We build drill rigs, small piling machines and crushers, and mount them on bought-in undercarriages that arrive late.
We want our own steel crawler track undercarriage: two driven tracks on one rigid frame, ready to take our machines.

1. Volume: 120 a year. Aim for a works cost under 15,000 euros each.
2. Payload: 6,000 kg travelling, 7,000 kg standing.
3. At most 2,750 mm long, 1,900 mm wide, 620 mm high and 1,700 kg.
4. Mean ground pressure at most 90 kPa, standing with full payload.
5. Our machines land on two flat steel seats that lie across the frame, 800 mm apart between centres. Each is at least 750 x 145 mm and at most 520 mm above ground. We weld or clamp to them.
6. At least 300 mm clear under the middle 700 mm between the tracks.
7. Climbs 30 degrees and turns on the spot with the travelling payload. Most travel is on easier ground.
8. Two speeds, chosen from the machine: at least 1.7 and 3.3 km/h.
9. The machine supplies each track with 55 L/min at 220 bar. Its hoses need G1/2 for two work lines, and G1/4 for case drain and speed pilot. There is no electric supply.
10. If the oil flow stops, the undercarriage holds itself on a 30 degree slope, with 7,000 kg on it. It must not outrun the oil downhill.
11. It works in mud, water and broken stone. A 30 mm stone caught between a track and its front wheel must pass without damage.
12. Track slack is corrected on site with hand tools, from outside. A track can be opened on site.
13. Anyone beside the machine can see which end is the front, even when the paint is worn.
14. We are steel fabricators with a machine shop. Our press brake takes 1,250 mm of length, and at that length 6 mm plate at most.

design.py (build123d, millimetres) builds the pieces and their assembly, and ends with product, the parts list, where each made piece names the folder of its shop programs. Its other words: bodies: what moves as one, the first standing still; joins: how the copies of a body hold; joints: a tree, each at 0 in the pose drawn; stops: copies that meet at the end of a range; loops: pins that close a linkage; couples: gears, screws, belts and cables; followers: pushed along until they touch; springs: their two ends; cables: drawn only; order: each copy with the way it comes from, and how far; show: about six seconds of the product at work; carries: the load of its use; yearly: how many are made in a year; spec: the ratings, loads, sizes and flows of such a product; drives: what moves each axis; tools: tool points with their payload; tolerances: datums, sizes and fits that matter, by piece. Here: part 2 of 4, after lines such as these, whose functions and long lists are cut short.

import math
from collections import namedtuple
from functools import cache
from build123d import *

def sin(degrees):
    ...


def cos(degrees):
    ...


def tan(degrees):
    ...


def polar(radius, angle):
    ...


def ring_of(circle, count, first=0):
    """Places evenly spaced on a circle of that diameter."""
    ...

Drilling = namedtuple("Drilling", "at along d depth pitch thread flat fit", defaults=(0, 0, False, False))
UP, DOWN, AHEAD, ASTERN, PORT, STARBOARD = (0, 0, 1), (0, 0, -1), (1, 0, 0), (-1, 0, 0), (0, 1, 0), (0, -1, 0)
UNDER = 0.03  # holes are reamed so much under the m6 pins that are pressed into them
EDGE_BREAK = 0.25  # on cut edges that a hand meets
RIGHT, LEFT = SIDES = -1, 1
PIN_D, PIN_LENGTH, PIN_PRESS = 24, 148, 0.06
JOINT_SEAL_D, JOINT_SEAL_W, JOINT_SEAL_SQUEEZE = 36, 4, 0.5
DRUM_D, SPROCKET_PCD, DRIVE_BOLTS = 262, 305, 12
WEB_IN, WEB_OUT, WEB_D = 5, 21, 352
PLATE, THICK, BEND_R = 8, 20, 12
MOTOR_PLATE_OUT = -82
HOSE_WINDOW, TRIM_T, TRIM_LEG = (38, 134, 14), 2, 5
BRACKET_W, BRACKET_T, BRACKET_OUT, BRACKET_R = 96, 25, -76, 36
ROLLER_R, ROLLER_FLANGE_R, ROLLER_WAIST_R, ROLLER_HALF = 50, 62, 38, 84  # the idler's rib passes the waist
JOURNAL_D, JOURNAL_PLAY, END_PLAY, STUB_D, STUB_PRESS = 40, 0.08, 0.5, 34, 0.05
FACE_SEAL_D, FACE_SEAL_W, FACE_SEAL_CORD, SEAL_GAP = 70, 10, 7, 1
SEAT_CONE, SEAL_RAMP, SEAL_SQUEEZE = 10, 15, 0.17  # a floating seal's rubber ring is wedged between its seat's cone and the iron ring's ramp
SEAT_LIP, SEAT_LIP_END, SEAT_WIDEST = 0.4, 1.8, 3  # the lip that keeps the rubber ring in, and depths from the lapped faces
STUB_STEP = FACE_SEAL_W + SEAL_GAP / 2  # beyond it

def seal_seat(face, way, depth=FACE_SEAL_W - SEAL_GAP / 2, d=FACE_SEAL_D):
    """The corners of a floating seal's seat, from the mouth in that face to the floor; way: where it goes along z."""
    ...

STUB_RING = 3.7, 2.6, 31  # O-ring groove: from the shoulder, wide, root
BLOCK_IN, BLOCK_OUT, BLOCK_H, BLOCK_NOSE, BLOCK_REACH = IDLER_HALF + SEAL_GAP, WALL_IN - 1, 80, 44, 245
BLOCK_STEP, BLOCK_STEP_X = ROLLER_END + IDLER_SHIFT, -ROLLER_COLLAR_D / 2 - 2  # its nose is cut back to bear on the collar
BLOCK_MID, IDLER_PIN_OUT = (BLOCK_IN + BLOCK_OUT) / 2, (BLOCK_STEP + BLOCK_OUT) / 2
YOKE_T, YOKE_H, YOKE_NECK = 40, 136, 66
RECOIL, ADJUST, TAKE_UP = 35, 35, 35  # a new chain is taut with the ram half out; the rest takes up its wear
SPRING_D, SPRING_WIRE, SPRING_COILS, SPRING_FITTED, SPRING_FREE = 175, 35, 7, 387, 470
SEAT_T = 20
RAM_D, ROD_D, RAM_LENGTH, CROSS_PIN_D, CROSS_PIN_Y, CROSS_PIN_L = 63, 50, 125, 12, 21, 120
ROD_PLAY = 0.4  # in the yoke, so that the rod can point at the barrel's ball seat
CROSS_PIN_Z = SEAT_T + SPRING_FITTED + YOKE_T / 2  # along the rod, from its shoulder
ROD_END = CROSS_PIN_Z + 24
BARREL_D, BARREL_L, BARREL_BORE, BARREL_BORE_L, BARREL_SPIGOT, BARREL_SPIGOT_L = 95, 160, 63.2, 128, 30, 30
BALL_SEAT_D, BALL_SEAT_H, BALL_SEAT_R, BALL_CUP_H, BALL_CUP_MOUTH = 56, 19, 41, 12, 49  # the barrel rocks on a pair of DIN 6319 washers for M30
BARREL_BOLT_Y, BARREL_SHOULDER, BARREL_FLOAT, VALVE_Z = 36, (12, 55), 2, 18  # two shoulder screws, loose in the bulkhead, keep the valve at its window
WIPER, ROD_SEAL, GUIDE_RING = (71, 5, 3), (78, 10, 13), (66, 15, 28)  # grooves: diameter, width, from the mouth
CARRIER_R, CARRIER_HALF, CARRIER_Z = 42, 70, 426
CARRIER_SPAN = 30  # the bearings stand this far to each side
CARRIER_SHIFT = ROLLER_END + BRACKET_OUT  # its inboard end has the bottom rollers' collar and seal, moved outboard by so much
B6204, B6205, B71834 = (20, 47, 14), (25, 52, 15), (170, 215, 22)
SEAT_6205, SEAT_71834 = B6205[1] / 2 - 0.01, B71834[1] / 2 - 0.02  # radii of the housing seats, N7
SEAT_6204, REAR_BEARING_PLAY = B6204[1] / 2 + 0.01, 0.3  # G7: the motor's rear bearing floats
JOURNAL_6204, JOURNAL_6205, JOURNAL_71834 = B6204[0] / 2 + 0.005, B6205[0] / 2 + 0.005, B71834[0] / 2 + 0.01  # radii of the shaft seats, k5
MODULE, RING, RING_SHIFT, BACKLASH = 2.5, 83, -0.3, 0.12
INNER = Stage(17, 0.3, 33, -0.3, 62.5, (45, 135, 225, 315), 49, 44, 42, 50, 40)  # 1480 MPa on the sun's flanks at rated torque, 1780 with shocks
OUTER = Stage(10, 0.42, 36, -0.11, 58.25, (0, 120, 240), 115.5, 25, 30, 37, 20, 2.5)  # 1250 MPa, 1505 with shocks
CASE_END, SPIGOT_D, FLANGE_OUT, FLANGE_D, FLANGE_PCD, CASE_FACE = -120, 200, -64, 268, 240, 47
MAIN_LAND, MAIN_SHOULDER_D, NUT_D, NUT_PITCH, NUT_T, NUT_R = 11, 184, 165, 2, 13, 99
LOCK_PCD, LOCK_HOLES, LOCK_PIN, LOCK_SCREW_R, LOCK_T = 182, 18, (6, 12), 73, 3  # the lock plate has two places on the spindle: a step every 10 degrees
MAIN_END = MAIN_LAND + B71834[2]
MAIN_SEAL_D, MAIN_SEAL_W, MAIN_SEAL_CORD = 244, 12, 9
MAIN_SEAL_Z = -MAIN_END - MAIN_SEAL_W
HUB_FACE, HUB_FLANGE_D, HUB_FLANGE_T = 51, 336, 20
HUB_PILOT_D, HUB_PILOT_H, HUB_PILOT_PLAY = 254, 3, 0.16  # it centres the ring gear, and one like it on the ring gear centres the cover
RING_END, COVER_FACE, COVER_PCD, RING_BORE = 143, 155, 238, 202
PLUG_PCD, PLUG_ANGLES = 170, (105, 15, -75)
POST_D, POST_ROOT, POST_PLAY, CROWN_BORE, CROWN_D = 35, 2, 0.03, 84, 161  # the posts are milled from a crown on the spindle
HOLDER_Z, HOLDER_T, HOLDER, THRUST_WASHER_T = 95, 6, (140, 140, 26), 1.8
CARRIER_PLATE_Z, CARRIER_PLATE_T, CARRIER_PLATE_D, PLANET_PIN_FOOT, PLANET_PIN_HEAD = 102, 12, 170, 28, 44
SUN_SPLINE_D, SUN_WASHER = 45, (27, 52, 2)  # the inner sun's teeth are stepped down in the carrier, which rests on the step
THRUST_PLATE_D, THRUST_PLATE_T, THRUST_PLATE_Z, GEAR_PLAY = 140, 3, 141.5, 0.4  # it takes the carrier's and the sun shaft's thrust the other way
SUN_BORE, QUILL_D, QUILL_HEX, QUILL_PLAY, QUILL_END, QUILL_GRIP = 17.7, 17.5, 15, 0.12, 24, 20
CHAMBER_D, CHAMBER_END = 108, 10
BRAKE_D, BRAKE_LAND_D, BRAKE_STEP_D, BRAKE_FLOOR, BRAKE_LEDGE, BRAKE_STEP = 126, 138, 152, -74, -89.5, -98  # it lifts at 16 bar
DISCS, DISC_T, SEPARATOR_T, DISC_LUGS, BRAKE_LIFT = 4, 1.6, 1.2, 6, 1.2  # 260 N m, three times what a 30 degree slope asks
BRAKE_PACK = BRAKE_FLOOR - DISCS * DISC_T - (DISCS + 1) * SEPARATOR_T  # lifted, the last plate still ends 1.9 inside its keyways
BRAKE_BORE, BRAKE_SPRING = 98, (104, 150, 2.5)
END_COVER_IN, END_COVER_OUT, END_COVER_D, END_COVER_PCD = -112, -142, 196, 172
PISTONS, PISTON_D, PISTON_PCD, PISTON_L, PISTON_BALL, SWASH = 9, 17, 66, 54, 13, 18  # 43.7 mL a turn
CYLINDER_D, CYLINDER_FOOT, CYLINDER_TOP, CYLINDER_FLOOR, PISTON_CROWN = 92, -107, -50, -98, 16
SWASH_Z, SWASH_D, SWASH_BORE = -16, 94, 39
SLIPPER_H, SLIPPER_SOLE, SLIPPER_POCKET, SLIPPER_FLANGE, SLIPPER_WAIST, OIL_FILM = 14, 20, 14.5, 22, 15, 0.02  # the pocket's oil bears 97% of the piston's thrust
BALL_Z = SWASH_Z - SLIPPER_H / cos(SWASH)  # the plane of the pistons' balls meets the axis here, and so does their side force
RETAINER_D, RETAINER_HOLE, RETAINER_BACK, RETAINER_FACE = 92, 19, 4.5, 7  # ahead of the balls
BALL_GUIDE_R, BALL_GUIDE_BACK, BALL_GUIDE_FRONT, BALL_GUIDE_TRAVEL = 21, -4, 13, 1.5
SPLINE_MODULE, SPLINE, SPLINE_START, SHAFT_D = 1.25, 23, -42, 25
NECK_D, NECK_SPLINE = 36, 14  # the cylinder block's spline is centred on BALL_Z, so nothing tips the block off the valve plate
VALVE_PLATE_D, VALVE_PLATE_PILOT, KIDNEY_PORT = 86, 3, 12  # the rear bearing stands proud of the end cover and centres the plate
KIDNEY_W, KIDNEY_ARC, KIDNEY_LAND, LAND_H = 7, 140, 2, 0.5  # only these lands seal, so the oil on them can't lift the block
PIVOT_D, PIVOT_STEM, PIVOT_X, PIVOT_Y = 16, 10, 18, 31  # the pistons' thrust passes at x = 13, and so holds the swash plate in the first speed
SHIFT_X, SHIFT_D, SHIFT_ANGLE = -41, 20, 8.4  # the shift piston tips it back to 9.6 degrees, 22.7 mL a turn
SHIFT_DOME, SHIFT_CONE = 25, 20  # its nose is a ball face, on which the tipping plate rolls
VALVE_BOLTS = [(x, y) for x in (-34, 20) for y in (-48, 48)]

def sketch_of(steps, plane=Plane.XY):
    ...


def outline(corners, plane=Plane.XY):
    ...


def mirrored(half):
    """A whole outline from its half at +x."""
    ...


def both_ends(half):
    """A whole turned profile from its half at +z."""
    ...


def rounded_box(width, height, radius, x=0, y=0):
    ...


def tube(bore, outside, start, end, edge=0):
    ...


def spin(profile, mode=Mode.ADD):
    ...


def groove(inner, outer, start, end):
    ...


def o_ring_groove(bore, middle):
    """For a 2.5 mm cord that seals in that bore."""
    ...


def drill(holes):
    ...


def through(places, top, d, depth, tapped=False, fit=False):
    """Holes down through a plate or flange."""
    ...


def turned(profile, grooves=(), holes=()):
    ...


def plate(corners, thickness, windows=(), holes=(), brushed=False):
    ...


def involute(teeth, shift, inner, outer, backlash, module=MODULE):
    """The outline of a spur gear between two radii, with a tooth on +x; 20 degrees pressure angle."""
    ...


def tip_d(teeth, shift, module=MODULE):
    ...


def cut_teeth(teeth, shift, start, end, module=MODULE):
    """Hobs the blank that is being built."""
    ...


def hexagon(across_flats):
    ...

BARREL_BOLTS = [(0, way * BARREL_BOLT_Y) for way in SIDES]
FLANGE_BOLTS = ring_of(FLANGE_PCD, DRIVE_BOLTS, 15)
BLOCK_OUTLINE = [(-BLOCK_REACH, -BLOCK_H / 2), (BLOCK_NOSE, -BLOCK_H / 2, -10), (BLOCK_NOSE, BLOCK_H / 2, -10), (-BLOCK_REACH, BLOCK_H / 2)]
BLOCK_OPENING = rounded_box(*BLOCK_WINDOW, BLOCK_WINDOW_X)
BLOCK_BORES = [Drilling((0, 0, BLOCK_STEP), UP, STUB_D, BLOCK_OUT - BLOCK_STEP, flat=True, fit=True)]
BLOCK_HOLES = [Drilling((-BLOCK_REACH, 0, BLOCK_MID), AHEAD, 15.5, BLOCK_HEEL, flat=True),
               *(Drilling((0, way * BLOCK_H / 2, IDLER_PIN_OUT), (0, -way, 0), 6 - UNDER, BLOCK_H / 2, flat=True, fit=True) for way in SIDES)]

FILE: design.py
def make_slide_block():
    with BuildPart() as block:
        extrude(outline(BLOCK_OUTLINE, Plane.XY.offset(BLOCK_IN)), BLOCK_OUT - BLOCK_IN)
        extrude(outline(BLOCK_OPENING), BLOCK_OUT, mode=Mode.SUBTRACT)
        with Locations((BLOCK_STEP_X, 0, BLOCK_STEP)):
            Box(BLOCK_NOSE - BLOCK_STEP_X, BLOCK_H, BLOCK_STEP - BLOCK_IN, align=(Align.MIN, Align.CENTER, Align.MAX), mode=Mode.SUBTRACT)
        drill(BLOCK_BORES + BLOCK_HOLES)
    return block.part


YOKE_OUTLINE = mirrored(both_ends([(YOKE_NECK - 20, YOKE_H / 2, 10), (YOKE_NECK + 6, BLOCK_H / 2 - 1, 12), (BLOCK_OUT - 1, BLOCK_H / 2 - 1, 4)]))
YOKE_BOLTS = [(way * BLOCK_MID, 0) for way in SIDES]
YOKE_HOLES = through([(0, 0)], YOKE_T, ROD_D, YOKE_T, fit=True) + through(YOKE_BOLTS, YOKE_T, 14, YOKE_T, tapped=True)
YOKE_PIN_HOLES = [Drilling((way * CROSS_PIN_Y, YOKE_H / 2, YOKE_T / 2), STARBOARD, CROSS_PIN_D - UNDER, CROSS_PIN_L, fit=True) for way in SIDES]


def make_yoke():
    return plate(YOKE_OUTLINE, YOKE_T, holes=YOKE_HOLES + YOKE_PIN_HOLES)


ROD_PROFILE = [(0, -RAM_LENGTH), (RAM_D / 2 - 0.03, -RAM_LENGTH, -2), (RAM_D / 2 - 0.03, 0), (ROD_D / 2 + 0.04, 0), (ROD_D / 2 + 0.04, SEAT_T + 12),
               ((ROD_D - ROD_PLAY) / 2, SEAT_T + 14), ((ROD_D - ROD_PLAY) / 2, ROD_END, -2), (0, ROD_END)]
RECESS_Y = CROSS_PIN_Y - 0.2


def make_tension_rod():
    with BuildPart() as rod:
        spin(ROD_PROFILE)
        with BuildSketch(Plane.XZ):  # the recesses in which the cross pins travel
            with Locations(*((way * (RECESS_Y + 10), CROSS_PIN_Z - RECOIL / 2) for way in SIDES)):
                RectangleRounded(CROSS_PIN_D + 20, RECOIL + CROSS_PIN_D, CROSS_PIN_D / 2)
        extrude(amount=ROD_D, both=True, mode=Mode.SUBTRACT)
    return rod.part


SEAT_PROFILE = [(ROD_D / 2, 0, -0.3), (SPRING_D / 2, 0, -2), (SPRING_D / 2, SEAT_T, -1), (SPRING_D / 2 - SPRING_WIRE - 1, SEAT_T),
                (SPRING_D / 2 - SPRING_WIRE - 1, SEAT_T + 12, -2), (ROD_D / 2, SEAT_T + 12, -1)]


def make_reaction_plate():
    return turned(SEAT_PROFILE)


def make_recoil_spring():
    return turned(tube(SPRING_D - 2 * SPRING_WIRE, SPRING_D, 0, SPRING_FITTED))


BARREL_PROFILE = [(0, -BARREL_SPIGOT_L), (BARREL_SPIGOT / 2, -BARREL_SPIGOT_L, -1.5), (BARREL_SPIGOT / 2, 0), (BARREL_D / 2, 0, -1), (BARREL_D / 2, BARREL_L, -2),
                  (BARREL_BORE / 2, BARREL_L, -1.5), (BARREL_BORE / 2, BARREL_L - BARREL_BORE_L), (0, BARREL_L - BARREL_BORE_L)]
BARREL_GROOVES = [(RAM_D - 1, d, BARREL_L - depth - width, BARREL_L - depth) for d, width, depth in (GUIDE_RING, ROD_SEAL, WIPER)]
VALVE_SEAT = BARREL_D / 2 - 3
BARREL_HOLES = [Drilling((BARREL_D / 2, 0, VALVE_Z), ASTERN, 24, 3, flat=True), Drilling((VALVE_SEAT, 0, VALVE_Z), ASTERN, 14, 22, 1.5, 17),
                Drilling((VALVE_SEAT - 22, 0, VALVE_Z), ASTERN, 8, 16), Drilling((8, 0, BARREL_L - BARREL_BORE_L), DOWN, 14, 16),
                *(Drilling((x, y, 0), UP, 10, 24, 1.5, 18) for x, y in BARREL_BOLTS)]


def make_grease_barrel():
    return turned(BARREL_PROFILE, BARREL_GROOVES, BARREL_HOLES)


CARRIER_END = CARRIER_SPAN + B6205[2]
CARRIER_BACK = CARRIER_SHIFT - ROLLER_HALF
CARRIER_SEAL_FLOOR, CARRIER_STEP = CARRIER_BACK + FACE_SEAL_W - SEAL_GAP / 2, CARRIER_BACK - STUB_STEP
CARRIER_SEAT = seal_seat(CARRIER_BACK, 1)
CARRIER_PROFILE = [(CARRIER_R, CARRIER_BACK, -3), (CARRIER_R, CARRIER_HALF, -3), (SEAT_6205, CARRIER_HALF, -1), (SEAT_6205, CARRIER_SPAN),
                   (23, CARRIER_SPAN, -0.5), (23, -CARRIER_SPAN, -0.5), (SEAT_6205, -CARRIER_SPAN), (SEAT_6205, CARRIER_SEAL_FLOOR, -0.5),
                   *reversed(CARRIER_SEAT)]
CARRIER_SHAFT_PROFILE = [(0, BRACKET_OUT - BRACKET_T), (STUB_D / 2 - 0.02, BRACKET_OUT - BRACKET_T, -1), (STUB_D / 2 - 0.02, BRACKET_OUT),
                         (STUB_D / 2 + 0.025, BRACKET_OUT + 1), (STUB_D / 2 + 0.025, CARRIER_STEP), (JOURNAL_D / 2, CARRIER_STEP, -1),
                         (JOURNAL_D / 2, -CARRIER_END - 3, -0.5), (15.5, -CARRIER_END - 3), (15.5, -CARRIER_END, -0.3), (JOURNAL_6205, -CARRIER_END),
                         (JOURNAL_6205, CARRIER_END + 5, -1), (0, CARRIER_END + 5)]
CARRIER_RING_GROOVE = STUB_RING[2], STUB_D + 1, *(CARRIER_STEP - STUB_RING[0] + way * STUB_RING[1] / 2 for way in SIDES)
CARRIER_GROOVE = 23.9, 26, CARRIER_END, CARRIER_END + 1.3  # DIN 471
CARRIER_FLAT = 15  # for the set screw
CARRIER_FACE = CARRIER_HALF + 3
CARRIER_CAP_PROFILE = [(0, CARRIER_HALF - 10), (B6205[1] / 2 + 0.03, CARRIER_HALF - 10, -1), (B6205[1] / 2 + 0.03, CARRIER_HALF), (31, CARRIER_HALF),
                       (31, CARRIER_FACE, -1), (0, CARRIER_FACE)]
CARRIER_CAP_RING = B6205[1], CARRIER_HALF - 5
CARRIER_FILLER = Drilling((0, 0, CARRIER_FACE), DOWN, 12, 13, 1.5, 13, True)  # the oil runs through the open bearings to the seal


def make_carrier_shell():
    return turned(CARRIER_PROFILE)


def make_carrier_shaft():
    with BuildPart() as shaft:
        spin(CARRIER_SHAFT_PROFILE)
        groove(*CARRIER_GROOVE)
        groove(*CARRIER_RING_GROOVE)
        with Locations((0, CARRIER_FLAT + 5, BRACKET_OUT - BRACKET_T / 2)):
            Box(STUB_D, 10, 12, mode=Mode.SUBTRACT)
    return shaft.part


def make_carrier_cap():
    return turned(CARRIER_CAP_PROFILE, [o_ring_groove(*CARRIER_CAP_RING)], [CARRIER_FILLER])


# ================================================================ travel drive
FRONT_BEARING_END, LIP_SEAL, LIP_SEAT = CHAMBER_END + B6205[2], (25, 40, 7), CASE_FACE - 15
LIP_CLIP_GROOVE = LIP_SEAL[1] - 1, 42.5, LIP_SEAT + LIP_SEAL[2], LIP_SEAT + LIP_SEAL[2] + 1.85  # DIN 472: it holds the seal against the case pressure
SUN_WASHER_Z = CASE_FACE - SUN_WASHER[2]
SPINDLE_PROFILE = [(BRAKE_STEP_D / 2, CASE_END, -1.5), (END_COVER_D / 2, CASE_END, -1), (END_COVER_D / 2, -104), (SPIGOT_D / 2 - 0.15, -102),
                   (SPIGOT_D / 2 - 0.15, MOTOR_PLATE_OUT),
                   (FLANGE_D / 2, MOTOR_PLATE_OUT, -1), (FLANGE_D / 2, FLANGE_OUT, -1), (MAIN_SHOULDER_D / 2 + 0.04, FLANGE_OUT),
                   (MAIN_SHOULDER_D / 2 + 0.04, -MAIN_END, -1),
                   (JOURNAL_71834, -MAIN_END), (JOURNAL_71834, MAIN_END - 2, -1), (NUT_D / 2, MAIN_END - 2), (NUT_D / 2, CASE_FACE, -1.5),
                   (CROWN_D / 2, CASE_FACE), (CROWN_D / 2, HOLDER_Z), (CROWN_BORE / 2, HOLDER_Z), (CROWN_BORE / 2, CASE_FACE),
                   (SUN_WASHER[1] / 2 + 0.2, CASE_FACE, -0.3), (SUN_WASHER[1] / 2 + 0.2, SUN_WASHER_Z),
                   (LIP_SEAL[1] / 2, SUN_WASHER_Z, -0.6), (LIP_SEAL[1] / 2, LIP_SEAT), (18, LIP_SEAT), (18, FRONT_BEARING_END), (SEAT_6205, FRONT_BEARING_END),
                   (SEAT_6205, CHAMBER_END, -0.6), (CHAMBER_D / 2, CHAMBER_END, 2), (CHAMBER_D / 2, BRAKE_FLOOR, -0.5), (BRAKE_D / 2, BRAKE_FLOOR),
                   (BRAKE_D / 2, BRAKE_LEDGE), (BRAKE_LAND_D / 2, BRAKE_LEDGE), (BRAKE_LAND_D / 2, BRAKE_STEP, -1), (BRAKE_STEP_D / 2, BRAKE_STEP)]
NUT_RELIEF = NUT_D - 3, NUT_D + 1, MAIN_END - 2, MAIN_END + 2
POSTS, PLANET_PINS = ([polar(stage.orbit, angle) for angle in stage.angles] for stage in (INNER, OUTER))
END_COVER_BOLTS = ring_of(END_COVER_PCD, 8, 22.5)
BRAKE_FEED_ANGLE, BRAKE_FEED_Z, BRAKE_KEYS = 225, BRAKE_STEP - 1.5, ring_of(BRAKE_D, 2, 90)
BRAKE_FEED, PILOT_FEED, PILOT_X = polar(END_COVER_PCD / 2, BRAKE_FEED_ANGLE), (-END_COVER_PCD / 2, 0), -69
DRAIN = -46, 0  # between the valve plate and the brake piston
SHIFT_FLOOR, PILOT_Z = CHAMBER_END + 24, -72
SPINDLE_FACE_HOLES = [*(Drilling((x, y, HOLDER_Z), DOWN, 8, 22, 1.25, 17) for x, y in POSTS),
                      *(Drilling((*polar(LOCK_SCREW_R, angle), CASE_FACE), DOWN, 8, 20, 1.25, 16) for angle in (0, 90))]
SPINDLE_FLANGE_HOLES = through(FLANGE_BOLTS, FLANGE_OUT, 14, FLANGE_OUT - MOTOR_PLATE_OUT, tapped=True)
SPINDLE_BACK_HOLES = [*(Drilling((x, y, CASE_END), UP, 12, 29, 1.75, 24) for x, y in END_COVER_BOLTS),
                      Drilling((*BRAKE_FEED, CASE_END), UP, 5, BRAKE_FEED_Z - CASE_END + 2), Drilling((*PILOT_FEED, CASE_END), UP, 6, PILOT_Z - CASE_END + 2)]
PILOT_WAY = Drilling((PILOT_X, 0, CASE_FACE), DOWN, 14, CASE_FACE - PILOT_Z - 2, 1.5, 15)  # shut by a screw plug
CROSS_WAYS = [Drilling((-FLANGE_D / 2, 0, PILOT_Z), AHEAD, 7, FLANGE_D / 2 + PILOT_X),  # pilot feed to pilot way
              Drilling((-JOURNAL_71834, 0, CHAMBER_END + 15.5), AHEAD, 5, B71834[0] / 2 + SHIFT_X - 6),  # pilot way to shift piston
              Drilling((*polar(SPIGOT_D / 2, BRAKE_FEED_ANGLE), BRAKE_FEED_Z), (*polar(-1, BRAKE_FEED_ANGLE), 0), 3, 26)]  # brake feed to brake piston
EXPANDERS = {4: 4, 6: 6.5, 8: 8.5}  # lengths of the plugs that shut the cross ways, by diameter
EXPANDER_SEATS = [way._replace(d=way.d + 1, depth=EXPANDERS[way.d + 1] + 1, flat=True) for way in CROSS_WAYS]
CHAMBER_HOLES = [Drilling((SHIFT_X, 0, CHAMBER_END), UP, SHIFT_D, SHIFT_FLOOR - CHAMBER_END, flat=True, fit=True),
                 *(Drilling((PIVOT_X, way * PIVOT_Y, CHAMBER_END), UP, PIVOT_STEM, PIVOT_STEM + 2, fit=True) for way in SIDES)]
BRAKE_KEYWAYS = [Drilling((x, y, BRAKE_LEDGE), UP, 8, BRAKE_FLOOR - BRAKE_LEDGE, flat=True) for x, y in BRAKE_KEYS]


def post_gaps():
    """What is milled out of the crown."""
    r = (POST_D - POST_PLAY) / 2
    post = turned([(0, CASE_FACE - 1), (r + POST_ROOT + 1, CASE_FACE - 1), (r + POST_ROOT + 1, CASE_FACE), (r, CASE_FACE, POST_ROOT), (r, HOLDER_Z), (0, HOLDER_Z)])
    with BuildPart() as gaps:
        spin(tube(0, B71834[0], CASE_FACE, HOLDER_Z))
        with Locations(*POSTS):
            add(post, mode=Mode.SUBTRACT)
    return gaps.part


def make_spindle():
    """The motor's case, which also carries the main bearings and, on four posts of its own metal, the inner planets."""
    gaps = post_gaps()
    with BuildPart() as spindle:
        spin(SPINDLE_PROFILE)
        groove(*NUT_RELIEF)
        groove(*LIP_CLIP_GROOVE)
        add(gaps, mode=Mode.SUBTRACT)
        drill([*SPINDLE_FACE_HOLES, *SPINDLE_FLANGE_HOLES, *SPINDLE_BACK_HOLES, PILOT_WAY, *CROSS_WAYS, *EXPANDER_SEATS, *CHAMBER_HOLES, *BRAKE_KEYWAYS])
    return spindle.part


FIXED_SEAT, HUB_SEAT = (seal_seat(MAIN_SEAL_Z + way * SEAL_GAP / 2, way, MAIN_SEAL_W - SEAL_GAP / 2, MAIN_SEAL_D) for way in SIDES)
SEAL_CARRIER_PROFILE = [(MAIN_SHOULDER_D / 2, FLANGE_OUT, -0.5), (DRUM_D / 2, FLANGE_OUT, -0.5), (DRUM_D / 2, MAIN_SEAL_Z - SEAL_GAP / 2, -0.5), *FIXED_SEAT,
                        (MAIN_SHOULDER_D / 2, MAIN_SEAL_Z - MAIN_SEAL_W)]
SEAL_CARRIER_RING_Z = (FLANGE_OUT + MAIN_SEAL_Z - MAIN_SEAL_W) / 2
SEAL_CARRIER_GROOVE = MAIN_SHOULDER_D - 1, MAIN_SHOULDER_D + 3.2, SEAL_CARRIER_RING_Z - 1.35, SEAL_CARRIER_RING_Z + 1.35


def make_seal_carrier():
    return turned(SEAL_CARRIER_PROFILE, [SEAL_CARRIER_GROOVE])


HUB_STEP, HUB_PILOT_R = HUB_FACE - HUB_PILOT_H - 0.2, (HUB_PILOT_D - HUB_PILOT_PLAY) / 2
HUB_PROFILE = [*reversed(HUB_SEAT), (DRUM_D / 2, MAIN_SEAL_Z + SEAL_GAP / 2, -1), (DRUM_D / 2, WEB_IN - HUB_FLANGE_T, 4),
               (HUB_FLANGE_D / 2, WEB_IN - HUB_FLANGE_T, -1), (HUB_FLANGE_D / 2, WEB_IN, -1), (DRUM_D / 2, WEB_IN), (DRUM_D / 2, HUB_STEP, -0.5),
               (HUB_PILOT_R, HUB_STEP), (HUB_PILOT_R, HUB_FACE, -0.6), (SEAT_71834, HUB_FACE, -1), (SEAT_71834, MAIN_LAND), (102, MAIN_LAND), (102, -MAIN_LAND),
               (SEAT_71834, -MAIN_LAND), (SEAT_71834, -MAIN_END, -1)]
COVER_SCREWS, RING_DOWELS = ring_of(COVER_PCD, DRIVE_BOLTS), ring_of(COVER_PCD, 6, 15)
HUB_HOLES = [*through(ring_of(SPROCKET_PCD, DRIVE_BOLTS), WEB_IN, 14, HUB_FLANGE_T, tapped=True),
             *(Drilling((x, y, HUB_FACE), DOWN, 8, 22, 1.25, 17) for x, y in COVER_SCREWS)]
HUB_DOWEL_HOLES = [Drilling((x, y, HUB_FACE), DOWN, 10 - UNDER, 16, fit=True) for x, y in RING_DOWELS]


def make_hub():
    return turned(HUB_PROFILE, holes=HUB_HOLES + HUB_DOWEL_HOLES)


NUT_PROFILE = [(NUT_D / 2, MAIN_END), (MAIN_SHOULDER_D / 2, MAIN_END), (MAIN_SHOULDER_D / 2 + 1, MAIN_END + 1), (NUT_R, MAIN_END + 1, -0.5),
               (NUT_R, MAIN_END + NUT_T, -1), (NUT_D / 2, MAIN_END + NUT_T)]
NUT_PLACES = ring_of(LOCK_PCD, LOCK_HOLES, -180 / LOCK_HOLES)
NUT_HOLES = through(NUT_PLACES, MAIN_END + NUT_T, LOCK_PIN[0], 8)  # for the pin spanner, and then for the lock plate's two pins
LOCK_OUTLINE = both_ends([(LOCK_SCREW_R - 8, 5, 2), (LOCK_SCREW_R + 3, 12.5), (LOCK_PCD / 2 - 7, 22.5, 2), (LOCK_PCD / 2 + 6, 22.5, 4)])  # between two planets
LOCK_PLATE_HOLES = through([(LOCK_SCREW_R, 0)], LOCK_T, 8.5, LOCK_T) + through(NUT_PLACES[:2], LOCK_T, LOCK_PIN[0] + 0.5, LOCK_T)


def make_ring_nut():
    return turned(NUT_PROFILE, holes=NUT_HOLES)


def make_lock_plate():
    return plate(LOCK_OUTLINE, LOCK_T, holes=LOCK_PLATE_HOLES)


RING_RIM, COVER_RIM = HUB_FACE - HUB_PILOT_H, RING_END - HUB_PILOT_H
RING_STEP = COVER_RIM - 0.2
RING_PROFILE = [(RING_BORE / 2, HUB_FACE, -0.5), (HUB_PILOT_D / 2, HUB_FACE), (HUB_PILOT_D / 2, RING_RIM, -0.5), (DRUM_D / 2, RING_RIM, -0.5),
                (DRUM_D / 2, RING_STEP, -0.5), (HUB_PILOT_R, RING_STEP), (HUB_PILOT_R, RING_END, -0.6), (RING_BORE / 2, RING_END, -0.5)]
RING_TEETH = involute(RING, RING_SHIFT, RING_BORE / 2 - 0.2, MODULE * (RING / 2 + 1.25 + RING_SHIFT), -BACKLASH)
RING_HOLES = through(COVER_SCREWS, RING_END, 9.5, RING_END - HUB_FACE)
DOWEL_POSITION = 0.05  # the zone for each dowel hole's axis, in hub and ring gear; all six are finished in one set-up, zeroed on the pilot
DOWEL_PLAY = 2 * DOWEL_POSITION  # bored so much over, any ring gear slides onto any hub's dowels
RING_DOWEL_HOLES = [Drilling((x, y, HUB_FACE), UP, 10 + DOWEL_PLAY, 16, fit=True) for x, y in RING_DOWELS]
FACE_RING_D, FACE_GROOVE_W, FACE_GROOVE_T = 220, 3, 1.5  # 2 mm O-rings seal it to the hub and the cover


def make_ring_gear():
    with BuildPart() as gear:
        spin(RING_PROFILE)
        for start in (HUB_FACE, RING_END - FACE_GROOVE_T):
            groove(FACE_RING_D - FACE_GROOVE_W, FACE_RING_D + FACE_GROOVE_W, start, start + FACE_GROOVE_T)
        extrude(sketch_of(RING_TEETH, Plane.XY.offset(HUB_FACE)), RING_END - HUB_FACE, mode=Mode.SUBTRACT)
        drill(RING_HOLES + RING_DOWEL_HOLES)
    return gear.part


COVER_FLOOR, COVER_RECESS_R = THRUST_PLATE_Z + THRUST_PLATE_T, THRUST_PLATE_D / 2 + 0.3
COVER_RECESS = [(HUB_PILOT_D / 2, COVER_RIM, -0.5), (HUB_PILOT_D / 2, RING_END), (COVER_RECESS_R, RING_END, -0.3), (COVER_RECESS_R, COVER_FLOOR)]
COVER_PROFILE = [(0, COVER_FLOOR), *reversed(COVER_RECESS), (DRUM_D / 2, COVER_RIM, -0.5), (DRUM_D / 2, COVER_FACE, -2), (0, COVER_FACE)]
COVER_SEAT, PLUG_SEAT = COVER_FACE - 8.5, COVER_FACE - 2
PLUGS = [polar(PLUG_PCD / 2, angle) for angle in PLUG_ANGLES]  # fill, level and drain
COVER_HOLES = [*through(COVER_SCREWS, COVER_FACE, 14.5, COVER_FACE - COVER_SEAT), *through(COVER_SCREWS, COVER_SEAT, 9, COVER_SEAT - RING_END),
               *through(PLUGS, COVER_FACE, 30, COVER_FACE - PLUG_SEAT),
               *(Drilling((x, y, PLUG_SEAT), DOWN, 20, PLUG_SEAT - RING_END, 1.5, PLUG_SEAT - RING_END, True) for x, y in PLUGS)]


def make_drive_cover():
    with BuildPart() as cover:
        spin(COVER_PROFILE)
        drill(COVER_HOLES)
        chamfer([edge for mouth in faces().sort_by(Axis.Z)[-1].inner_wires() for edge in mouth.edges()], EDGE_BREAK)
    return cover.part


def make_thrust_plate():
    return turned(tube(0, THRUST_PLATE_D, 0, THRUST_PLATE_T))


def planet_profile(stage):
    blank, r, floor = tube(stage.bore, tip_d(stage.planet, stage.planet_shift), 0, stage.width, 0.5), PLANET_PIN_HEAD / 2 + 0.5, stage.width - stage.sink
    return [*blank[:-1], (r, stage.width, -0.5), (r, floor, 0.5), (stage.bore / 2, floor, -0.5)] if stage.sink else blank


def planet(stage):
    with BuildPart() as gear:
        spin(planet_profile(stage))
        cut_teeth(stage.planet, stage.planet_shift, 0, stage.width)
    return gear.part


def make_inner_planet():
    return planet(INNER)


def make_outer_planet():
    return planet(OUTER)


CARRIER_PLATE_TOP = CARRIER_PLATE_Z + CARRIER_PLATE_T
SUN_FOOT, SUN_END = CASE_FACE + GEAR_PLAY / 2, CARRIER_PLATE_TOP - 0.5  # it ends inside the carrier, out of the outer planets' reach
SUN_D, PINION_D = (tip_d(stage.sun, stage.sun_shift) for stage in (INNER, OUTER))
SUN_PROFILE = [(SUN_BORE / 2, SUN_FOOT, -0.5), (SUN_D / 2, SUN_FOOT, -0.5), (SUN_D / 2, CARRIER_PLATE_Z), (SUN_SPLINE_D / 2, CARRIER_PLATE_Z),
               (SUN_SPLINE_D / 2, SUN_END, -0.5), (SUN_BORE / 2, SUN_END, -0.5)]


def make_inner_sun():
    with BuildPart() as gear:
        spin(SUN_PROFILE)
        cut_teeth(INNER.sun, INNER.sun_shift, SUN_FOOT, SUN_END)
    return gear.part


QUILL_TOP = THRUST_PLATE_Z - GEAR_PLAY
QUILL_PROFILE = [(0, QUILL_END + 1), (QUILL_D / 2, QUILL_END + 1, -1.2), (QUILL_D / 2, OUTER.z), (PINION_D / 2, OUTER.z, -0.5), (PINION_D / 2, QUILL_TOP, -0.5),
                 (0, QUILL_TOP)]


def make_sun_shaft():
    with BuildPart() as shaft:
        spin(QUILL_PROFILE)
        cut_teeth(OUTER.sun, OUTER.sun_shift, OUTER.z, QUILL_TOP)
        flats = Face(Wire.make_circle(QUILL_D), [outline(hexagon(QUILL_HEX - QUILL_PLAY)).outer_wire()])
        extrude(Plane.XY.offset(QUILL_END) * flats, QUILL_GRIP + 0.5, dir=UP, mode=Mode.SUBTRACT)
    return shaft.part


PLANET_CARRIER_PROFILE = tube(SUN_D - 4.5 * MODULE + 0.5, CARRIER_PLATE_D, CARRIER_PLATE_Z, CARRIER_PLATE_TOP, 0.5)
PLANET_CARRIER_SPLINE = involute(INNER.sun, INNER.sun_shift, PLANET_CARRIER_PROFILE[0][0] - 0.1, SUN_SPLINE_D / 2 + 0.4, 0.04)
PLANET_CARRIER_HOLES = through(PLANET_PINS, CARRIER_PLATE_TOP, PLANET_PIN_FOOT, CARRIER_PLATE_T, fit=True)

def make_planet_carrier():
    with BuildPart() as carrier:
        spin(PLANET_CARRIER_PROFILE)
        extrude(sketch_of(PLANET_CARRIER_SPLINE, Plane.XY.offset(CARRIER_PLATE_Z)), CARRIER_PLATE_T, mode=Mode.SUBTRACT)
        drill(PLANET_CARRIER_HOLES)
    return carrier.part


OUTER_TOP = OUTER.z + OUTER.width - OUTER.sink + 0.3
PLANET_PIN_PROFILE = [(0, CARRIER_PLATE_Z), (PLANET_PIN_FOOT / 2 + 0.03, CARRIER_PLATE_Z, -1), (PLANET_PIN_FOOT / 2 + 0.03, CARRIER_PLATE_TOP),
                      (OUTER.race / 2, CARRIER_PLATE_TOP), (OUTER.race / 2, OUTER_TOP), (PLANET_PIN_HEAD / 2, OUTER_TOP), (PLANET_PIN_HEAD / 2, QUILL_TOP, -0.5),
                      (0, QUILL_TOP)]
RACE_PROFILE = [(POST_D / 2, CASE_FACE, -POST_ROOT), (INNER.race / 2, CASE_FACE, -0.3), (INNER.race / 2, HOLDER_Z, -0.6), (POST_D / 2, HOLDER_Z, -0.5)]
HOLDER_OUTLINE, HOLDER_SINK = rounded_box(*HOLDER), 17.92  # ISO 10642 M8
HOLDER_HOLES = through([(0, 0)], HOLDER_T, SUN_D + 5, HOLDER_T) + through(POSTS, HOLDER_T, 10, HOLDER_T)


def make_planet_pin():
    return turned(PLANET_PIN_PROFILE)


def make_planet_race():
    return turned(RACE_PROFILE)


def make_post_holder():
    with BuildPart() as holder:
        extrude(outline(HOLDER_OUTLINE), HOLDER_T)
        drill(HOLDER_HOLES[:1])
        with Locations(*(hole.at for hole in HOLDER_HOLES[1:])):
            CounterSinkHole(HOLDER_HOLES[1].d / 2, HOLDER_SINK / 2, counter_sink_angle=90)
    return holder.part


REAR_BEARING_END = END_COVER_IN + VALVE_PLATE_PILOT
REAR_BEARING_Z = REAR_BEARING_END - B6204[2]
SPLINE_D, SPLINE_RUN_OUT = tip_d(SPLINE, 0, SPLINE_MODULE), SPLINE_START - 5  # the teeth stand above the shaft, so the hob needs no groove
MOTOR_SHAFT_END = QUILL_END + QUILL_GRIP
MOTOR_SHAFT_PROFILE = [(0, REAR_BEARING_Z), (JOURNAL_6204, REAR_BEARING_Z, -1), (JOURNAL_6204, REAR_BEARING_END), (SHAFT_D / 2, REAR_BEARING_END, -0.3),
                       (SHAFT_D / 2, SPLINE_RUN_OUT, 4), (SPLINE_D / 2, SPLINE_START), (SPLINE_D / 2, CHAMBER_END, -0.5), (JOURNAL_6205, CHAMBER_END),
                       (JOURNAL_6205, MOTOR_SHAFT_END, -1.5), (0, MOTOR_SHAFT_END)]
QUILL_SOCKET = Drilling((0, 0, MOTOR_SHAFT_END), DOWN, QUILL_HEX, QUILL_GRIP + 4)


def make_motor_shaft():
    with BuildPart() as shaft:
        spin(MOTOR_SHAFT_PROFILE)
        cut_teeth(SPLINE, 0, SPLINE_RUN_OUT, CHAMBER_END, SPLINE_MODULE)
        drill([QUILL_SOCKET._replace(d=QUILL_HEX + 0.5)])
        extrude(outline(hexagon(QUILL_HEX), Plane.XY.offset(QUILL_END)), QUILL_GRIP, mode=Mode.SUBTRACT)
    return shaft.part


SWASH_FACE = Plane((0, 0, SWASH_Z), (cos(SWASH), 0, -sin(SWASH)), (-sin(SWASH), 0, -cos(SWASH)))  # its z points at the pistons
SWASH_HEEL = Plane((PIVOT_X - 0.2, 0, CHAMBER_END), z_dir=(sin(SHIFT_ANGLE), 0, cos(SHIFT_ANGLE)))
SWASH_PROFILE = tube(SWASH_BORE, SWASH_D, SWASH_Z - 17, CHAMBER_END)
PIVOTS = [(PIVOT_X, way * PIVOT_Y, CHAMBER_END) for way in SIDES]
PIVOT_R = PIVOT_D / 2 - 0.05
PIVOT_PROFILE = [(0, -PIVOT_R), (PIVOT_R, -PIVOT_R, PIVOT_R - 0.05), (PIVOT_R, 0), (PIVOT_STEM / 2 + 0.02, 0), (PIVOT_STEM / 2 + 0.02, PIVOT_STEM, -0.6),
                 (0, PIVOT_STEM)]


def make_swash_plate():
    with BuildPart() as swash:
        spin(SWASH_PROFILE)
        split(bisect_by=SWASH_FACE, keep=Keep.BOTTOM)
        split(bisect_by=SWASH_HEEL, keep=Keep.BOTTOM)
        with Locations(*PIVOTS):
            Sphere(PIVOT_D / 2, mode=Mode.SUBTRACT)
    return swash.part


def make_swash_pivot():
    return turned(PIVOT_PROFILE)


SHIFT_CROWN, SHIFT_SKIRT, SHIFT_R, SHIFT_BROW = CHAMBER_END + 6, CHAMBER_END + 16.5, SHIFT_D / 2 - 0.02, SHIFT_DOME * tan(SHIFT_CONE / 2)
SHIFT_NOSE = CHAMBER_END + (SHIFT_R - SHIFT_BROW) * tan(SHIFT_CONE)
SHIFT_PISTON_PROFILE = [(0, CHAMBER_END), (SHIFT_BROW, CHAMBER_END, SHIFT_DOME), (SHIFT_R, SHIFT_NOSE, -0.3), (SHIFT_R, SHIFT_SKIRT, -0.6), (5, SHIFT_SKIRT),
                        (5, SHIFT_CROWN), (0, SHIFT_CROWN)]
BRAKE_PISTON_BACK, BRAKE_STOP, BRAKE_STOP_R = END_COVER_IN + 4.5, END_COVER_IN + BRAKE_LIFT, BRAKE_SPRING[0] / 2 - 0.3  # a rim stops it before the spring is flat
BRAKE_PISTON_PROFILE = [(BRAKE_BORE / 2, BRAKE_STOP, -0.3), (BRAKE_STOP_R, BRAKE_STOP, -0.3), (BRAKE_STOP_R, BRAKE_PISTON_BACK),
                        (BRAKE_STEP_D / 2 - 0.05, BRAKE_PISTON_BACK, -0.5), (BRAKE_STEP_D / 2 - 0.05, BRAKE_STEP - 2.5, -0.5),
                        (BRAKE_LAND_D / 2 - 0.05, BRAKE_STEP - 2.5), (BRAKE_LAND_D / 2 - 0.05, BRAKE_LEDGE - 1, -0.5), (BRAKE_D / 2 - 1, BRAKE_LEDGE - 1),
                        (BRAKE_D / 2 - 1, BRAKE_PACK, -0.5), (BRAKE_BORE / 2, BRAKE_PACK, -0.5)]


def make_shift_piston():
    return turned(SHIFT_PISTON_PROFILE)


BRAKE_RINGS = [(BRAKE_STEP_D, BRAKE_PISTON_BACK + 3.5), (BRAKE_LAND_D, BRAKE_STEP + 4.2)]
END_COVER_RING = BRAKE_STEP_D, END_COVER_IN - 3.5


def make_brake_piston():
    return turned(BRAKE_PISTON_PROFILE, [o_ring_groove(*ring) for ring in BRAKE_RINGS])


REAR_SEAT_FLOOR = REAR_BEARING_Z - REAR_BEARING_PLAY
REAR_RELIEF_FLOOR = REAR_SEAT_FLOOR - 0.5
END_COVER_PROFILE = [(0, END_COVER_OUT), (END_COVER_D / 2, END_COVER_OUT, -1), (END_COVER_D / 2, CASE_END, -0.5), (BRAKE_STEP_D / 2 - 0.08, CASE_END),
                     (BRAKE_STEP_D / 2 - 0.08, END_COVER_IN, -0.6), (SEAT_6204, END_COVER_IN, -0.6), (SEAT_6204, REAR_SEAT_FLOOR), (18, REAR_SEAT_FLOOR),
                     (18, REAR_RELIEF_FLOOR), (0, REAR_RELIEF_FLOOR)]
END_COVER_SEAT = END_COVER_OUT + 12.5
KIDNEYS, VALVE_PLATE_PIN = [(0, way * PISTON_PCD / 2) for way in SIDES], (38, 0)
END_COVER_HOLES = [*(Drilling((x, y, END_COVER_OUT), UP, 20, 12.5, flat=True) for x, y in END_COVER_BOLTS),
                   *(Drilling((x, y, END_COVER_SEAT), UP, 13, CASE_END - END_COVER_SEAT, flat=True) for x, y in END_COVER_BOLTS),
                   *(Drilling((x, y, END_COVER_OUT), UP, 10, 21, 1.5, 16) for x, y in VALVE_BOLTS),
                   *(Drilling((x, y, END_COVER_OUT), UP, d, END_COVER_IN - END_COVER_OUT, flat=True)
                     for (x, y), d in ((KIDNEYS[0], KIDNEY_PORT), (KIDNEYS[1], KIDNEY_PORT), (DRAIN, 6))),
                   *(Drilling((x, y, END_COVER_OUT), UP, 6, CASE_END - END_COVER_OUT, flat=True) for x, y in (BRAKE_FEED, PILOT_FEED))]
END_COVER_PIN_HOLE = Drilling((*VALVE_PLATE_PIN, END_COVER_IN), DOWN, 5 - UNDER, 8, fit=True)
VALVE_RING_SEATS = [Drilling((x, y, END_COVER_OUT), UP, d, FACE_GROOVE_T, flat=True)  # a 2 mm O-ring round each oil way, on the valve block's face
                    for (x, y), d in ((KIDNEYS[0], 19), (KIDNEYS[1], 19), (DRAIN, 12), (BRAKE_FEED, 12), (PILOT_FEED, 12))]
CASE_RING_SEATS = [Drilling((x, y, CASE_END), DOWN, 12, FACE_GROOVE_T, flat=True) for x, y in (BRAKE_FEED, PILOT_FEED)]


def make_end_cover():
    return turned(END_COVER_PROFILE, [o_ring_groove(*END_COVER_RING)], [*END_COVER_HOLES, END_COVER_PIN_HOLE, *VALVE_RING_SEATS, *CASE_RING_SEATS])


# ================================================================ bought parts
HEX_HEADS = {10: (16, 6.4), 12: (18, 7.5), 14: (21, 8.8), 16: (24, 10)}  # ISO 4017: across flats, height
CAP_HEADS = {8: (13, 6), 10: (16, 8), 12: (18, 10), 14: (21, 12)}  # ISO 4762: diameter, key
TRACK_BOLT, TRACK_NUT = (12, 39), (18, 10)


def shank(d, length):
    spin([(0, -length), (d / 2, -length, -0.6), (d / 2, 0), (0, 0)])


def hex_head(across_flats, start, height):
    extrude(outline(hexagon(across_flats), Plane.XY.offset(start)), height)
    r = across_flats / 2
    spin([(r - 0.2, start + height), (r * 1.2, start + height - r * 0.16), (r * 1.2, start + height)], Mode.SUBTRACT)


def socket(key, top, depth):
    extrude(outline(hexagon(key), Plane.XY.offset(top)), -depth, mode=Mode.SUBTRACT)


def hex_bolt(d, length):
    with BuildPart() as bolt:
        shank(d, length)
        hex_head(HEX_HEADS[d][0], 0, HEX_HEADS[d][1])
    return bolt.part


def cap_screw(d, length):
    with BuildPart() as screw:
        shank(d, length)
        spin([(0, 0), (CAP_HEADS[d][0] / 2, 0), (CAP_HEADS[d][0] / 2, d, -d / 10), (0, d)])
        socket(CAP_HEADS[d][1], d, 0.55 * d)
    return screw.part


def plug(d, length, key):
    with BuildPart() as screw:
        shank(d, length)
        socket(key, 0, 0.4 * length)
    return screw.part


def expander(d):
    """As set."""
    return dowel(d + 0.08, EXPANDERS[d])


def make_holder_screw():
    with BuildPart() as screw:
        shank(8, 20)
        spin([(0, -HOLDER_SINK / 2), (HOLDER_SINK / 2, 0), (0, 0)])
        socket(5, 0, 3)
    return screw.part


def make_barrel_screw():
    """The end of its shoulder is the origin."""
    d, length = BARREL_SHOULDER
    with BuildPart() as screw:
        shank(10, 15)
        spin([(0, 0), (d / 2, 0), (d / 2, length), (9, length), (9, length + 9, -1), (0, length + 9)])
        socket(6, length + 9, 5)
    return screw.part


def make_ball_cup():
    """A cone of 120 degrees."""
    bore, mouth = 35 / 2, BALL_CUP_MOUTH / 2
    return turned([(bore, 0), (BALL_SEAT_D / 2, 0), (BALL_SEAT_D / 2, BALL_CUP_H), (mouth, BALL_CUP_H), (bore, BALL_CUP_H - (mouth - bore) * tan(30))])


def make_ball_washer():
    with BuildPart() as ball:
        spin(tube(BARREL_SPIGOT + 1, BALL_SEAT_D, 0, BALL_SEAT_H))
        with Locations((0, 0, BALL_CUP_H - BALL_CUP_MOUTH / 2 * tan(30) + BALL_SEAT_R / cos(30))):
            Sphere(BALL_SEAT_R, mode=Mode.INTERSECT)
    return ball.part


def spring_pin(d, length):
    with BuildPart() as pin:
        spin([(0.3 * d, 0), (d / 2, 0, -d / 10), (d / 2, length, -d / 10), (0.3 * d, length)])
        with Locations((0, d / 2, length / 2)):
            Box(0.12 * d, d, length, mode=Mode.SUBTRACT)
    return pin.part


def nut(bore, across_flats, height):
    return plate(hexagon(across_flats), height, holes=through([(0, 0)], height, bore, height))


def make_edge_trim():
    """A length of U-section rubber, laid round the edge of the hoses' window."""
    def window(more):
        return outline(rounded_box(HOSE_WINDOW[0] + 2 * more, HOSE_WINDOW[1] + 2 * more, HOSE_WINDOW[2] + more))

    with BuildPart() as trim:
        extrude(window(0), THICK)
        for start in (-TRIM_T, THICK):
            extrude(Pos(0, 0, start) * window(TRIM_LEG), TRIM_T)
        extrude(window(-TRIM_T), 2 * THICK, both=True, mode=Mode.SUBTRACT)
    return trim.part


def washer(bore, outside, thickness):
    return turned(tube(bore, outside, 0, thickness))


def dowel(d, length):
    return turned(tube(0, d, 0, length, d / 10))


def o_ring(bore, cord):
    with BuildPart() as ring:
        Torus((bore + cord) / 2, cord / 2)
    return ring.part


def bearing_ring(sizes, outer):
    bore, outside, width = sizes
    return turned(tube(bore + 9.2, outside, 0, width, 0.3) if outer else tube(bore, bore + 8.6, 0, width))


def make_track_bolt():
    with BuildPart() as bolt:
        spin(tube(0, TRACK_BOLT[0], -TRACK_BOLT[1], 0))
        extrude(outline(hexagon(19)), 8)
    return bolt.part


def make_track_nut():
    return plate(rounded_box(TRACK_NUT[0], TRACK_NUT[0], 0), TRACK_NUT[1], holes=through([(0, 0)], TRACK_NUT[1], TRACK_BOLT[0], TRACK_NUT[1]))


def make_joint_seal():
    return turned(tube(PIN_D + 0.3, JOINT_SEAL_D, -JOINT_SEAL_SQUEEZE, JOINT_SEAL_W))


def toric_place(outside, cord):
    """Where a floating seal's rubber ring lies: its depth from the lapped face, and the radii of the ramp and the seat there."""
    depth = cord / 2 + 2.3
    seat = outside / 2 - (depth - SEAT_WIDEST) * tan(SEAT_CONE)
    return depth, seat - cord * (1 - SEAL_SQUEEZE), seat


def face_seal_iron(outside, width, cord):
    """One lapped ring of a floating seal, with its face on z = 0."""
    (depth, ramp, _), rim = toric_place(outside, cord), outside / 2 - 1.5
    root, tail = (ramp + (depth - z) * tan(SEAL_RAMP) for z in (2.3, width - 1))
    return turned([(rim - 2.5, 0), (rim, 0), (rim, 2), (root, 2.3, 2), (tail, width - 1), (tail - 1.8, width - 1), (tail - 1.8, 1.5)])


def face_seal_rubber(outside, cord):
    """The ring that carries the lapped ring in its seat, and presses it on its mate."""
    depth, ramp, seat = toric_place(outside, cord)
    with BuildPart() as ring:
        with Locations((0, 0, depth)):
            Torus((ramp + seat) / 2, cord / 2)
    return ring.part


BALL_PCD, BALL_D, BALLS = (B71834[0] + B71834[1]) / 2, 13, 36


def make_main_bearing_inner():
    with BuildPart() as ring:
        spin(tube(B71834[0], B71834[0] + 13, 0, B71834[2], 0.6))
        with Locations(*((x, y, B71834[2] / 2) for x, y in ring_of(BALL_PCD, BALLS))):
            Sphere(BALL_D / 2)
    return ring.part


def make_main_bearing_outer():
    with BuildPart() as ring:
        spin(tube(B71834[1] - 13, B71834[1], 0, B71834[2], 0.6))
        with Locations((0, 0, B71834[2] / 2)):
            Torus(BALL_PCD / 2, BALL_D / 2 + 0.1, mode=Mode.SUBTRACT)
    return ring.part


def needle_cage(stage):
    needle, middle, width = (stage.bore - stage.race) / 2, (stage.bore + stage.race) / 2, stage.cage
    with BuildPart() as cage:
        spin(tube(middle - needle / 2, middle + needle / 2, 0, width))
        with Locations(*((x, y, width / 2) for x, y in ring_of(middle, int(math.pi * middle / needle / 1.4)))):
            Cylinder(needle / 2 - 0.01, width - 3)
    return cage.part


def lip_seal(bore, outside, width):
    r, big = bore / 2 + 0.02, outside / 2
    return turned([(r, 1), (r + 2, 0), (r + 2.5, width - 1.5), (big - 1.5, width - 1.5), (big - 1.5, 0), (big, 0), (big, width), (r + 1.5, width), (r, 2.5)])


def make_rod_seal():
    r, big, width = RAM_D / 2, ROD_SEAL[0] / 2, ROD_SEAL[1]
    return turned([(r - 0.5, 0), (r + 2, 0), (r + 3, 5), (big - 3, 5), (big - 2, 0), (big + 0.5, 0), (big, width), (r, width)])


def make_rod_wiper():
    r, big, width = RAM_D / 2, WIPER[0] / 2, WIPER[1]
    return turned([(r + 0.8, 0), (big + 0.1, 0), (big + 0.1, width), (r - 0.4, width), (r + 0.8, width - 2.5)])


def circlip(bore, outside, thickness, gap):
    with BuildPart() as clip:
        spin(tube(bore, outside, 0, thickness))
        with Locations((outside / 2, 0)):
            Box(outside, gap, 2 * thickness, mode=Mode.SUBTRACT)
    return clip.part


def make_grease_valve():
    with BuildPart() as valve:
        shank(14, 16)
        spin(tube(0, 21, 0, 4))
        hex_head(19, 4, 30)
        spin([(0, 34), (3, 34), (2.5, 37), (3.25, 38), (3.25, 39), (1.6, 41.5), (0, 41.5)])  # DIN 71412 head
        drill([Drilling((0, 0, -16), UP, 4, 42)])
    return valve.part


BORES = ring_of(PISTON_PCD, PISTONS)
DISC_GROOVES = ring_of(CYLINDER_D, DISC_LUGS, 30)
SPLINE_CLEAR, SLIPPER_FEED = 32, 1.5
RETAINER_HOLES = ring_of(PISTON_PCD * (1 + 1 / cos(SWASH)) / 2, PISTONS)  # the slippers run on an ellipse
SLIPPER_WANDER = (RETAINER_HOLE - SLIPPER_WAIST) / 2


def make_cylinder_block():
    start = BALL_Z - NECK_SPLINE / 2
    with BuildPart() as block:
        spin([(0, CYLINDER_FOOT), (CYLINDER_D / 2, CYLINDER_FOOT, -1), (CYLINDER_D / 2, CYLINDER_TOP, -1), (NECK_D / 2, CYLINDER_TOP),
              (NECK_D / 2, start + NECK_SPLINE, -1), (0, start + NECK_SPLINE)])
        spline = involute(SPLINE, 0, SPLINE_D / 2 - 2 * SPLINE_MODULE, SPLINE_D / 2 + 0.1, 0.04, SPLINE_MODULE)
        extrude(sketch_of(spline, Plane.XY.offset(start)), NECK_SPLINE, mode=Mode.SUBTRACT)
        drill([Drilling((0, 0, CYLINDER_FOOT), UP, SPLINE_CLEAR, start - CYLINDER_FOOT, flat=True),
               *through(BORES, CYLINDER_TOP, PISTON_D, CYLINDER_TOP - CYLINDER_FLOOR),
               *through(BORES, CYLINDER_FLOOR, 7.4, CYLINDER_FLOOR - CYLINDER_FOOT),
               *through(DISC_GROOVES, BRAKE_FLOOR + 2, 8, BRAKE_FLOOR + 2 - CYLINDER_FOOT)])
    return block.part


def make_valve_plate():
    face, band = CYLINDER_FOOT - OIL_FILM, KIDNEY_W + 2 * KIDNEY_LAND
    with BuildPart() as disc:
        spin(tube(B6204[1] + 0.1, VALVE_PLATE_D, END_COVER_IN + LAND_H, face - LAND_H))
        spin(tube(PISTON_PCD - band, PISTON_PCD + band, END_COVER_IN, face))
        with BuildSketch(Plane.XY.offset(END_COVER_IN)):
            with Locations(*KIDNEYS):  # the lands round the end cover's ports
                Circle(KIDNEY_PORT / 2 + KIDNEY_LAND)
        extrude(amount=LAND_H)
        with BuildSketch(Plane.XY.offset(END_COVER_IN)):
            for middle in (90, 270):  # the two kidneys
                SlotArc(Edge.make_circle(PISTON_PCD / 2, start_angle=middle - KIDNEY_ARC / 2, end_angle=middle + KIDNEY_ARC / 2), KIDNEY_W)
        extrude(amount=6, mode=Mode.SUBTRACT)
        drill([Drilling((*VALVE_PLATE_PIN, END_COVER_IN), UP, 5.1, 3.5, flat=True)])
    return disc.part


def make_piston():
    """The centre of its ball is the origin."""
    r = PISTON_D / 2 - 0.02
    with BuildPart() as piston:
        Sphere(PISTON_BALL / 2)
        spin([(0, -4), (4, -4), (4, -7), (r, -9), (r, -PISTON_L, -0.5), (5, -PISTON_L), (5, -PISTON_CROWN), (0, -PISTON_CROWN)])
        drill([Drilling((0, 0, -PISTON_CROWN), UP, SLIPPER_FEED, PISTON_CROWN + PISTON_BALL, flat=True)])
    return piston.part


def make_slipper():
    """Swaged on the piston's ball, whose centre is the origin; the piston feeds the pocket in its sole."""
    sole, waist = SLIPPER_H - OIL_FILM, SLIPPER_WAIST / 2
    with BuildPart() as slipper:
        spin([(SLIPPER_FEED / 2, -2.5), (PISTON_D / 2, -2.5, -1), (PISTON_D / 2, RETAINER_BACK - 2), (waist, RETAINER_BACK - 0.5), (waist, RETAINER_FACE),
              (SLIPPER_FLANGE / 2, RETAINER_FACE), (SLIPPER_FLANGE / 2, sole - 1), (SLIPPER_SOLE / 2, sole), (SLIPPER_POCKET / 2, sole),
              (SLIPPER_POCKET / 2, sole - 0.5), (SLIPPER_FEED / 2, sole - 0.5)])
        Sphere(PISTON_BALL / 2 + OIL_FILM, mode=Mode.SUBTRACT)
    return slipper.part


def make_slipper_retainer():
    """Holds the slippers' flanges down on the swash plate; the centre of the ball guide is the origin."""
    with BuildPart() as retainer:
        spin(tube(0, RETAINER_D, RETAINER_BACK, RETAINER_FACE - OIL_FILM))
        Sphere(BALL_GUIDE_R + OIL_FILM, mode=Mode.SUBTRACT)
        drill(through(RETAINER_HOLES, RETAINER_FACE, RETAINER_HOLE, RETAINER_FACE))
    return retainer.part


def make_ball_guide():
    """Slides on the block's neck. The spring between them presses the block on the valve plate and the retainer on the slippers."""
    step, bore = NECK_SPLINE / 2 + BALL_GUIDE_TRAVEL, NECK_D / 2 + 0.04
    with BuildPart() as guide:
        Sphere(BALL_GUIDE_R)
        spin([(bore, BALL_GUIDE_BACK, -0.3), (BALL_GUIDE_R + 1, BALL_GUIDE_BACK), (BALL_GUIDE_R + 1, BALL_GUIDE_FRONT), (SPLINE_CLEAR / 2, BALL_GUIDE_FRONT),
              (SPLINE_CLEAR / 2, step), (bore, step, -0.8)], Mode.INTERSECT)
    return guide.part


def make_block_spring():
    return turned(tube(NECK_D + 0.6, 2 * BALL_GUIDE_R, CYLINDER_TOP, BALL_Z + BALL_GUIDE_BACK))


def make_shift_spring():
    return turned(tube(7.4, 9.8, 0, SHIFT_FLOOR - SHIFT_CROWN))


def make_friction_disc():
    with BuildPart() as disc:
        spin(tube(CYLINDER_D + 0.3, BRAKE_D - 4, 0, DISC_T - 0.05))
        with Locations(*DISC_GROOVES):
            Cylinder(3.9, DISC_T - 0.05, align=(Align.CENTER, Align.CENTER, Align.MIN))
    return disc.part


def make_separator_plate():
    with BuildPart() as disc:
        spin(tube(CYLINDER_D + 9, BRAKE_D - 0.3, 0, SEPARATOR_T))
        with Locations(*BRAKE_KEYS):
            Cylinder(3.9, SEPARATOR_T, align=(Align.CENTER, Align.CENTER, Align.MIN))
    return disc.part


def make_brake_spring():
    bore, outside, thickness = BRAKE_SPRING
    return turned([(bore / 2, BRAKE_PISTON_BACK - thickness), (outside / 2, END_COVER_IN), (outside / 2, END_COVER_IN + thickness), (bore / 2, BRAKE_PISTON_BACK)])
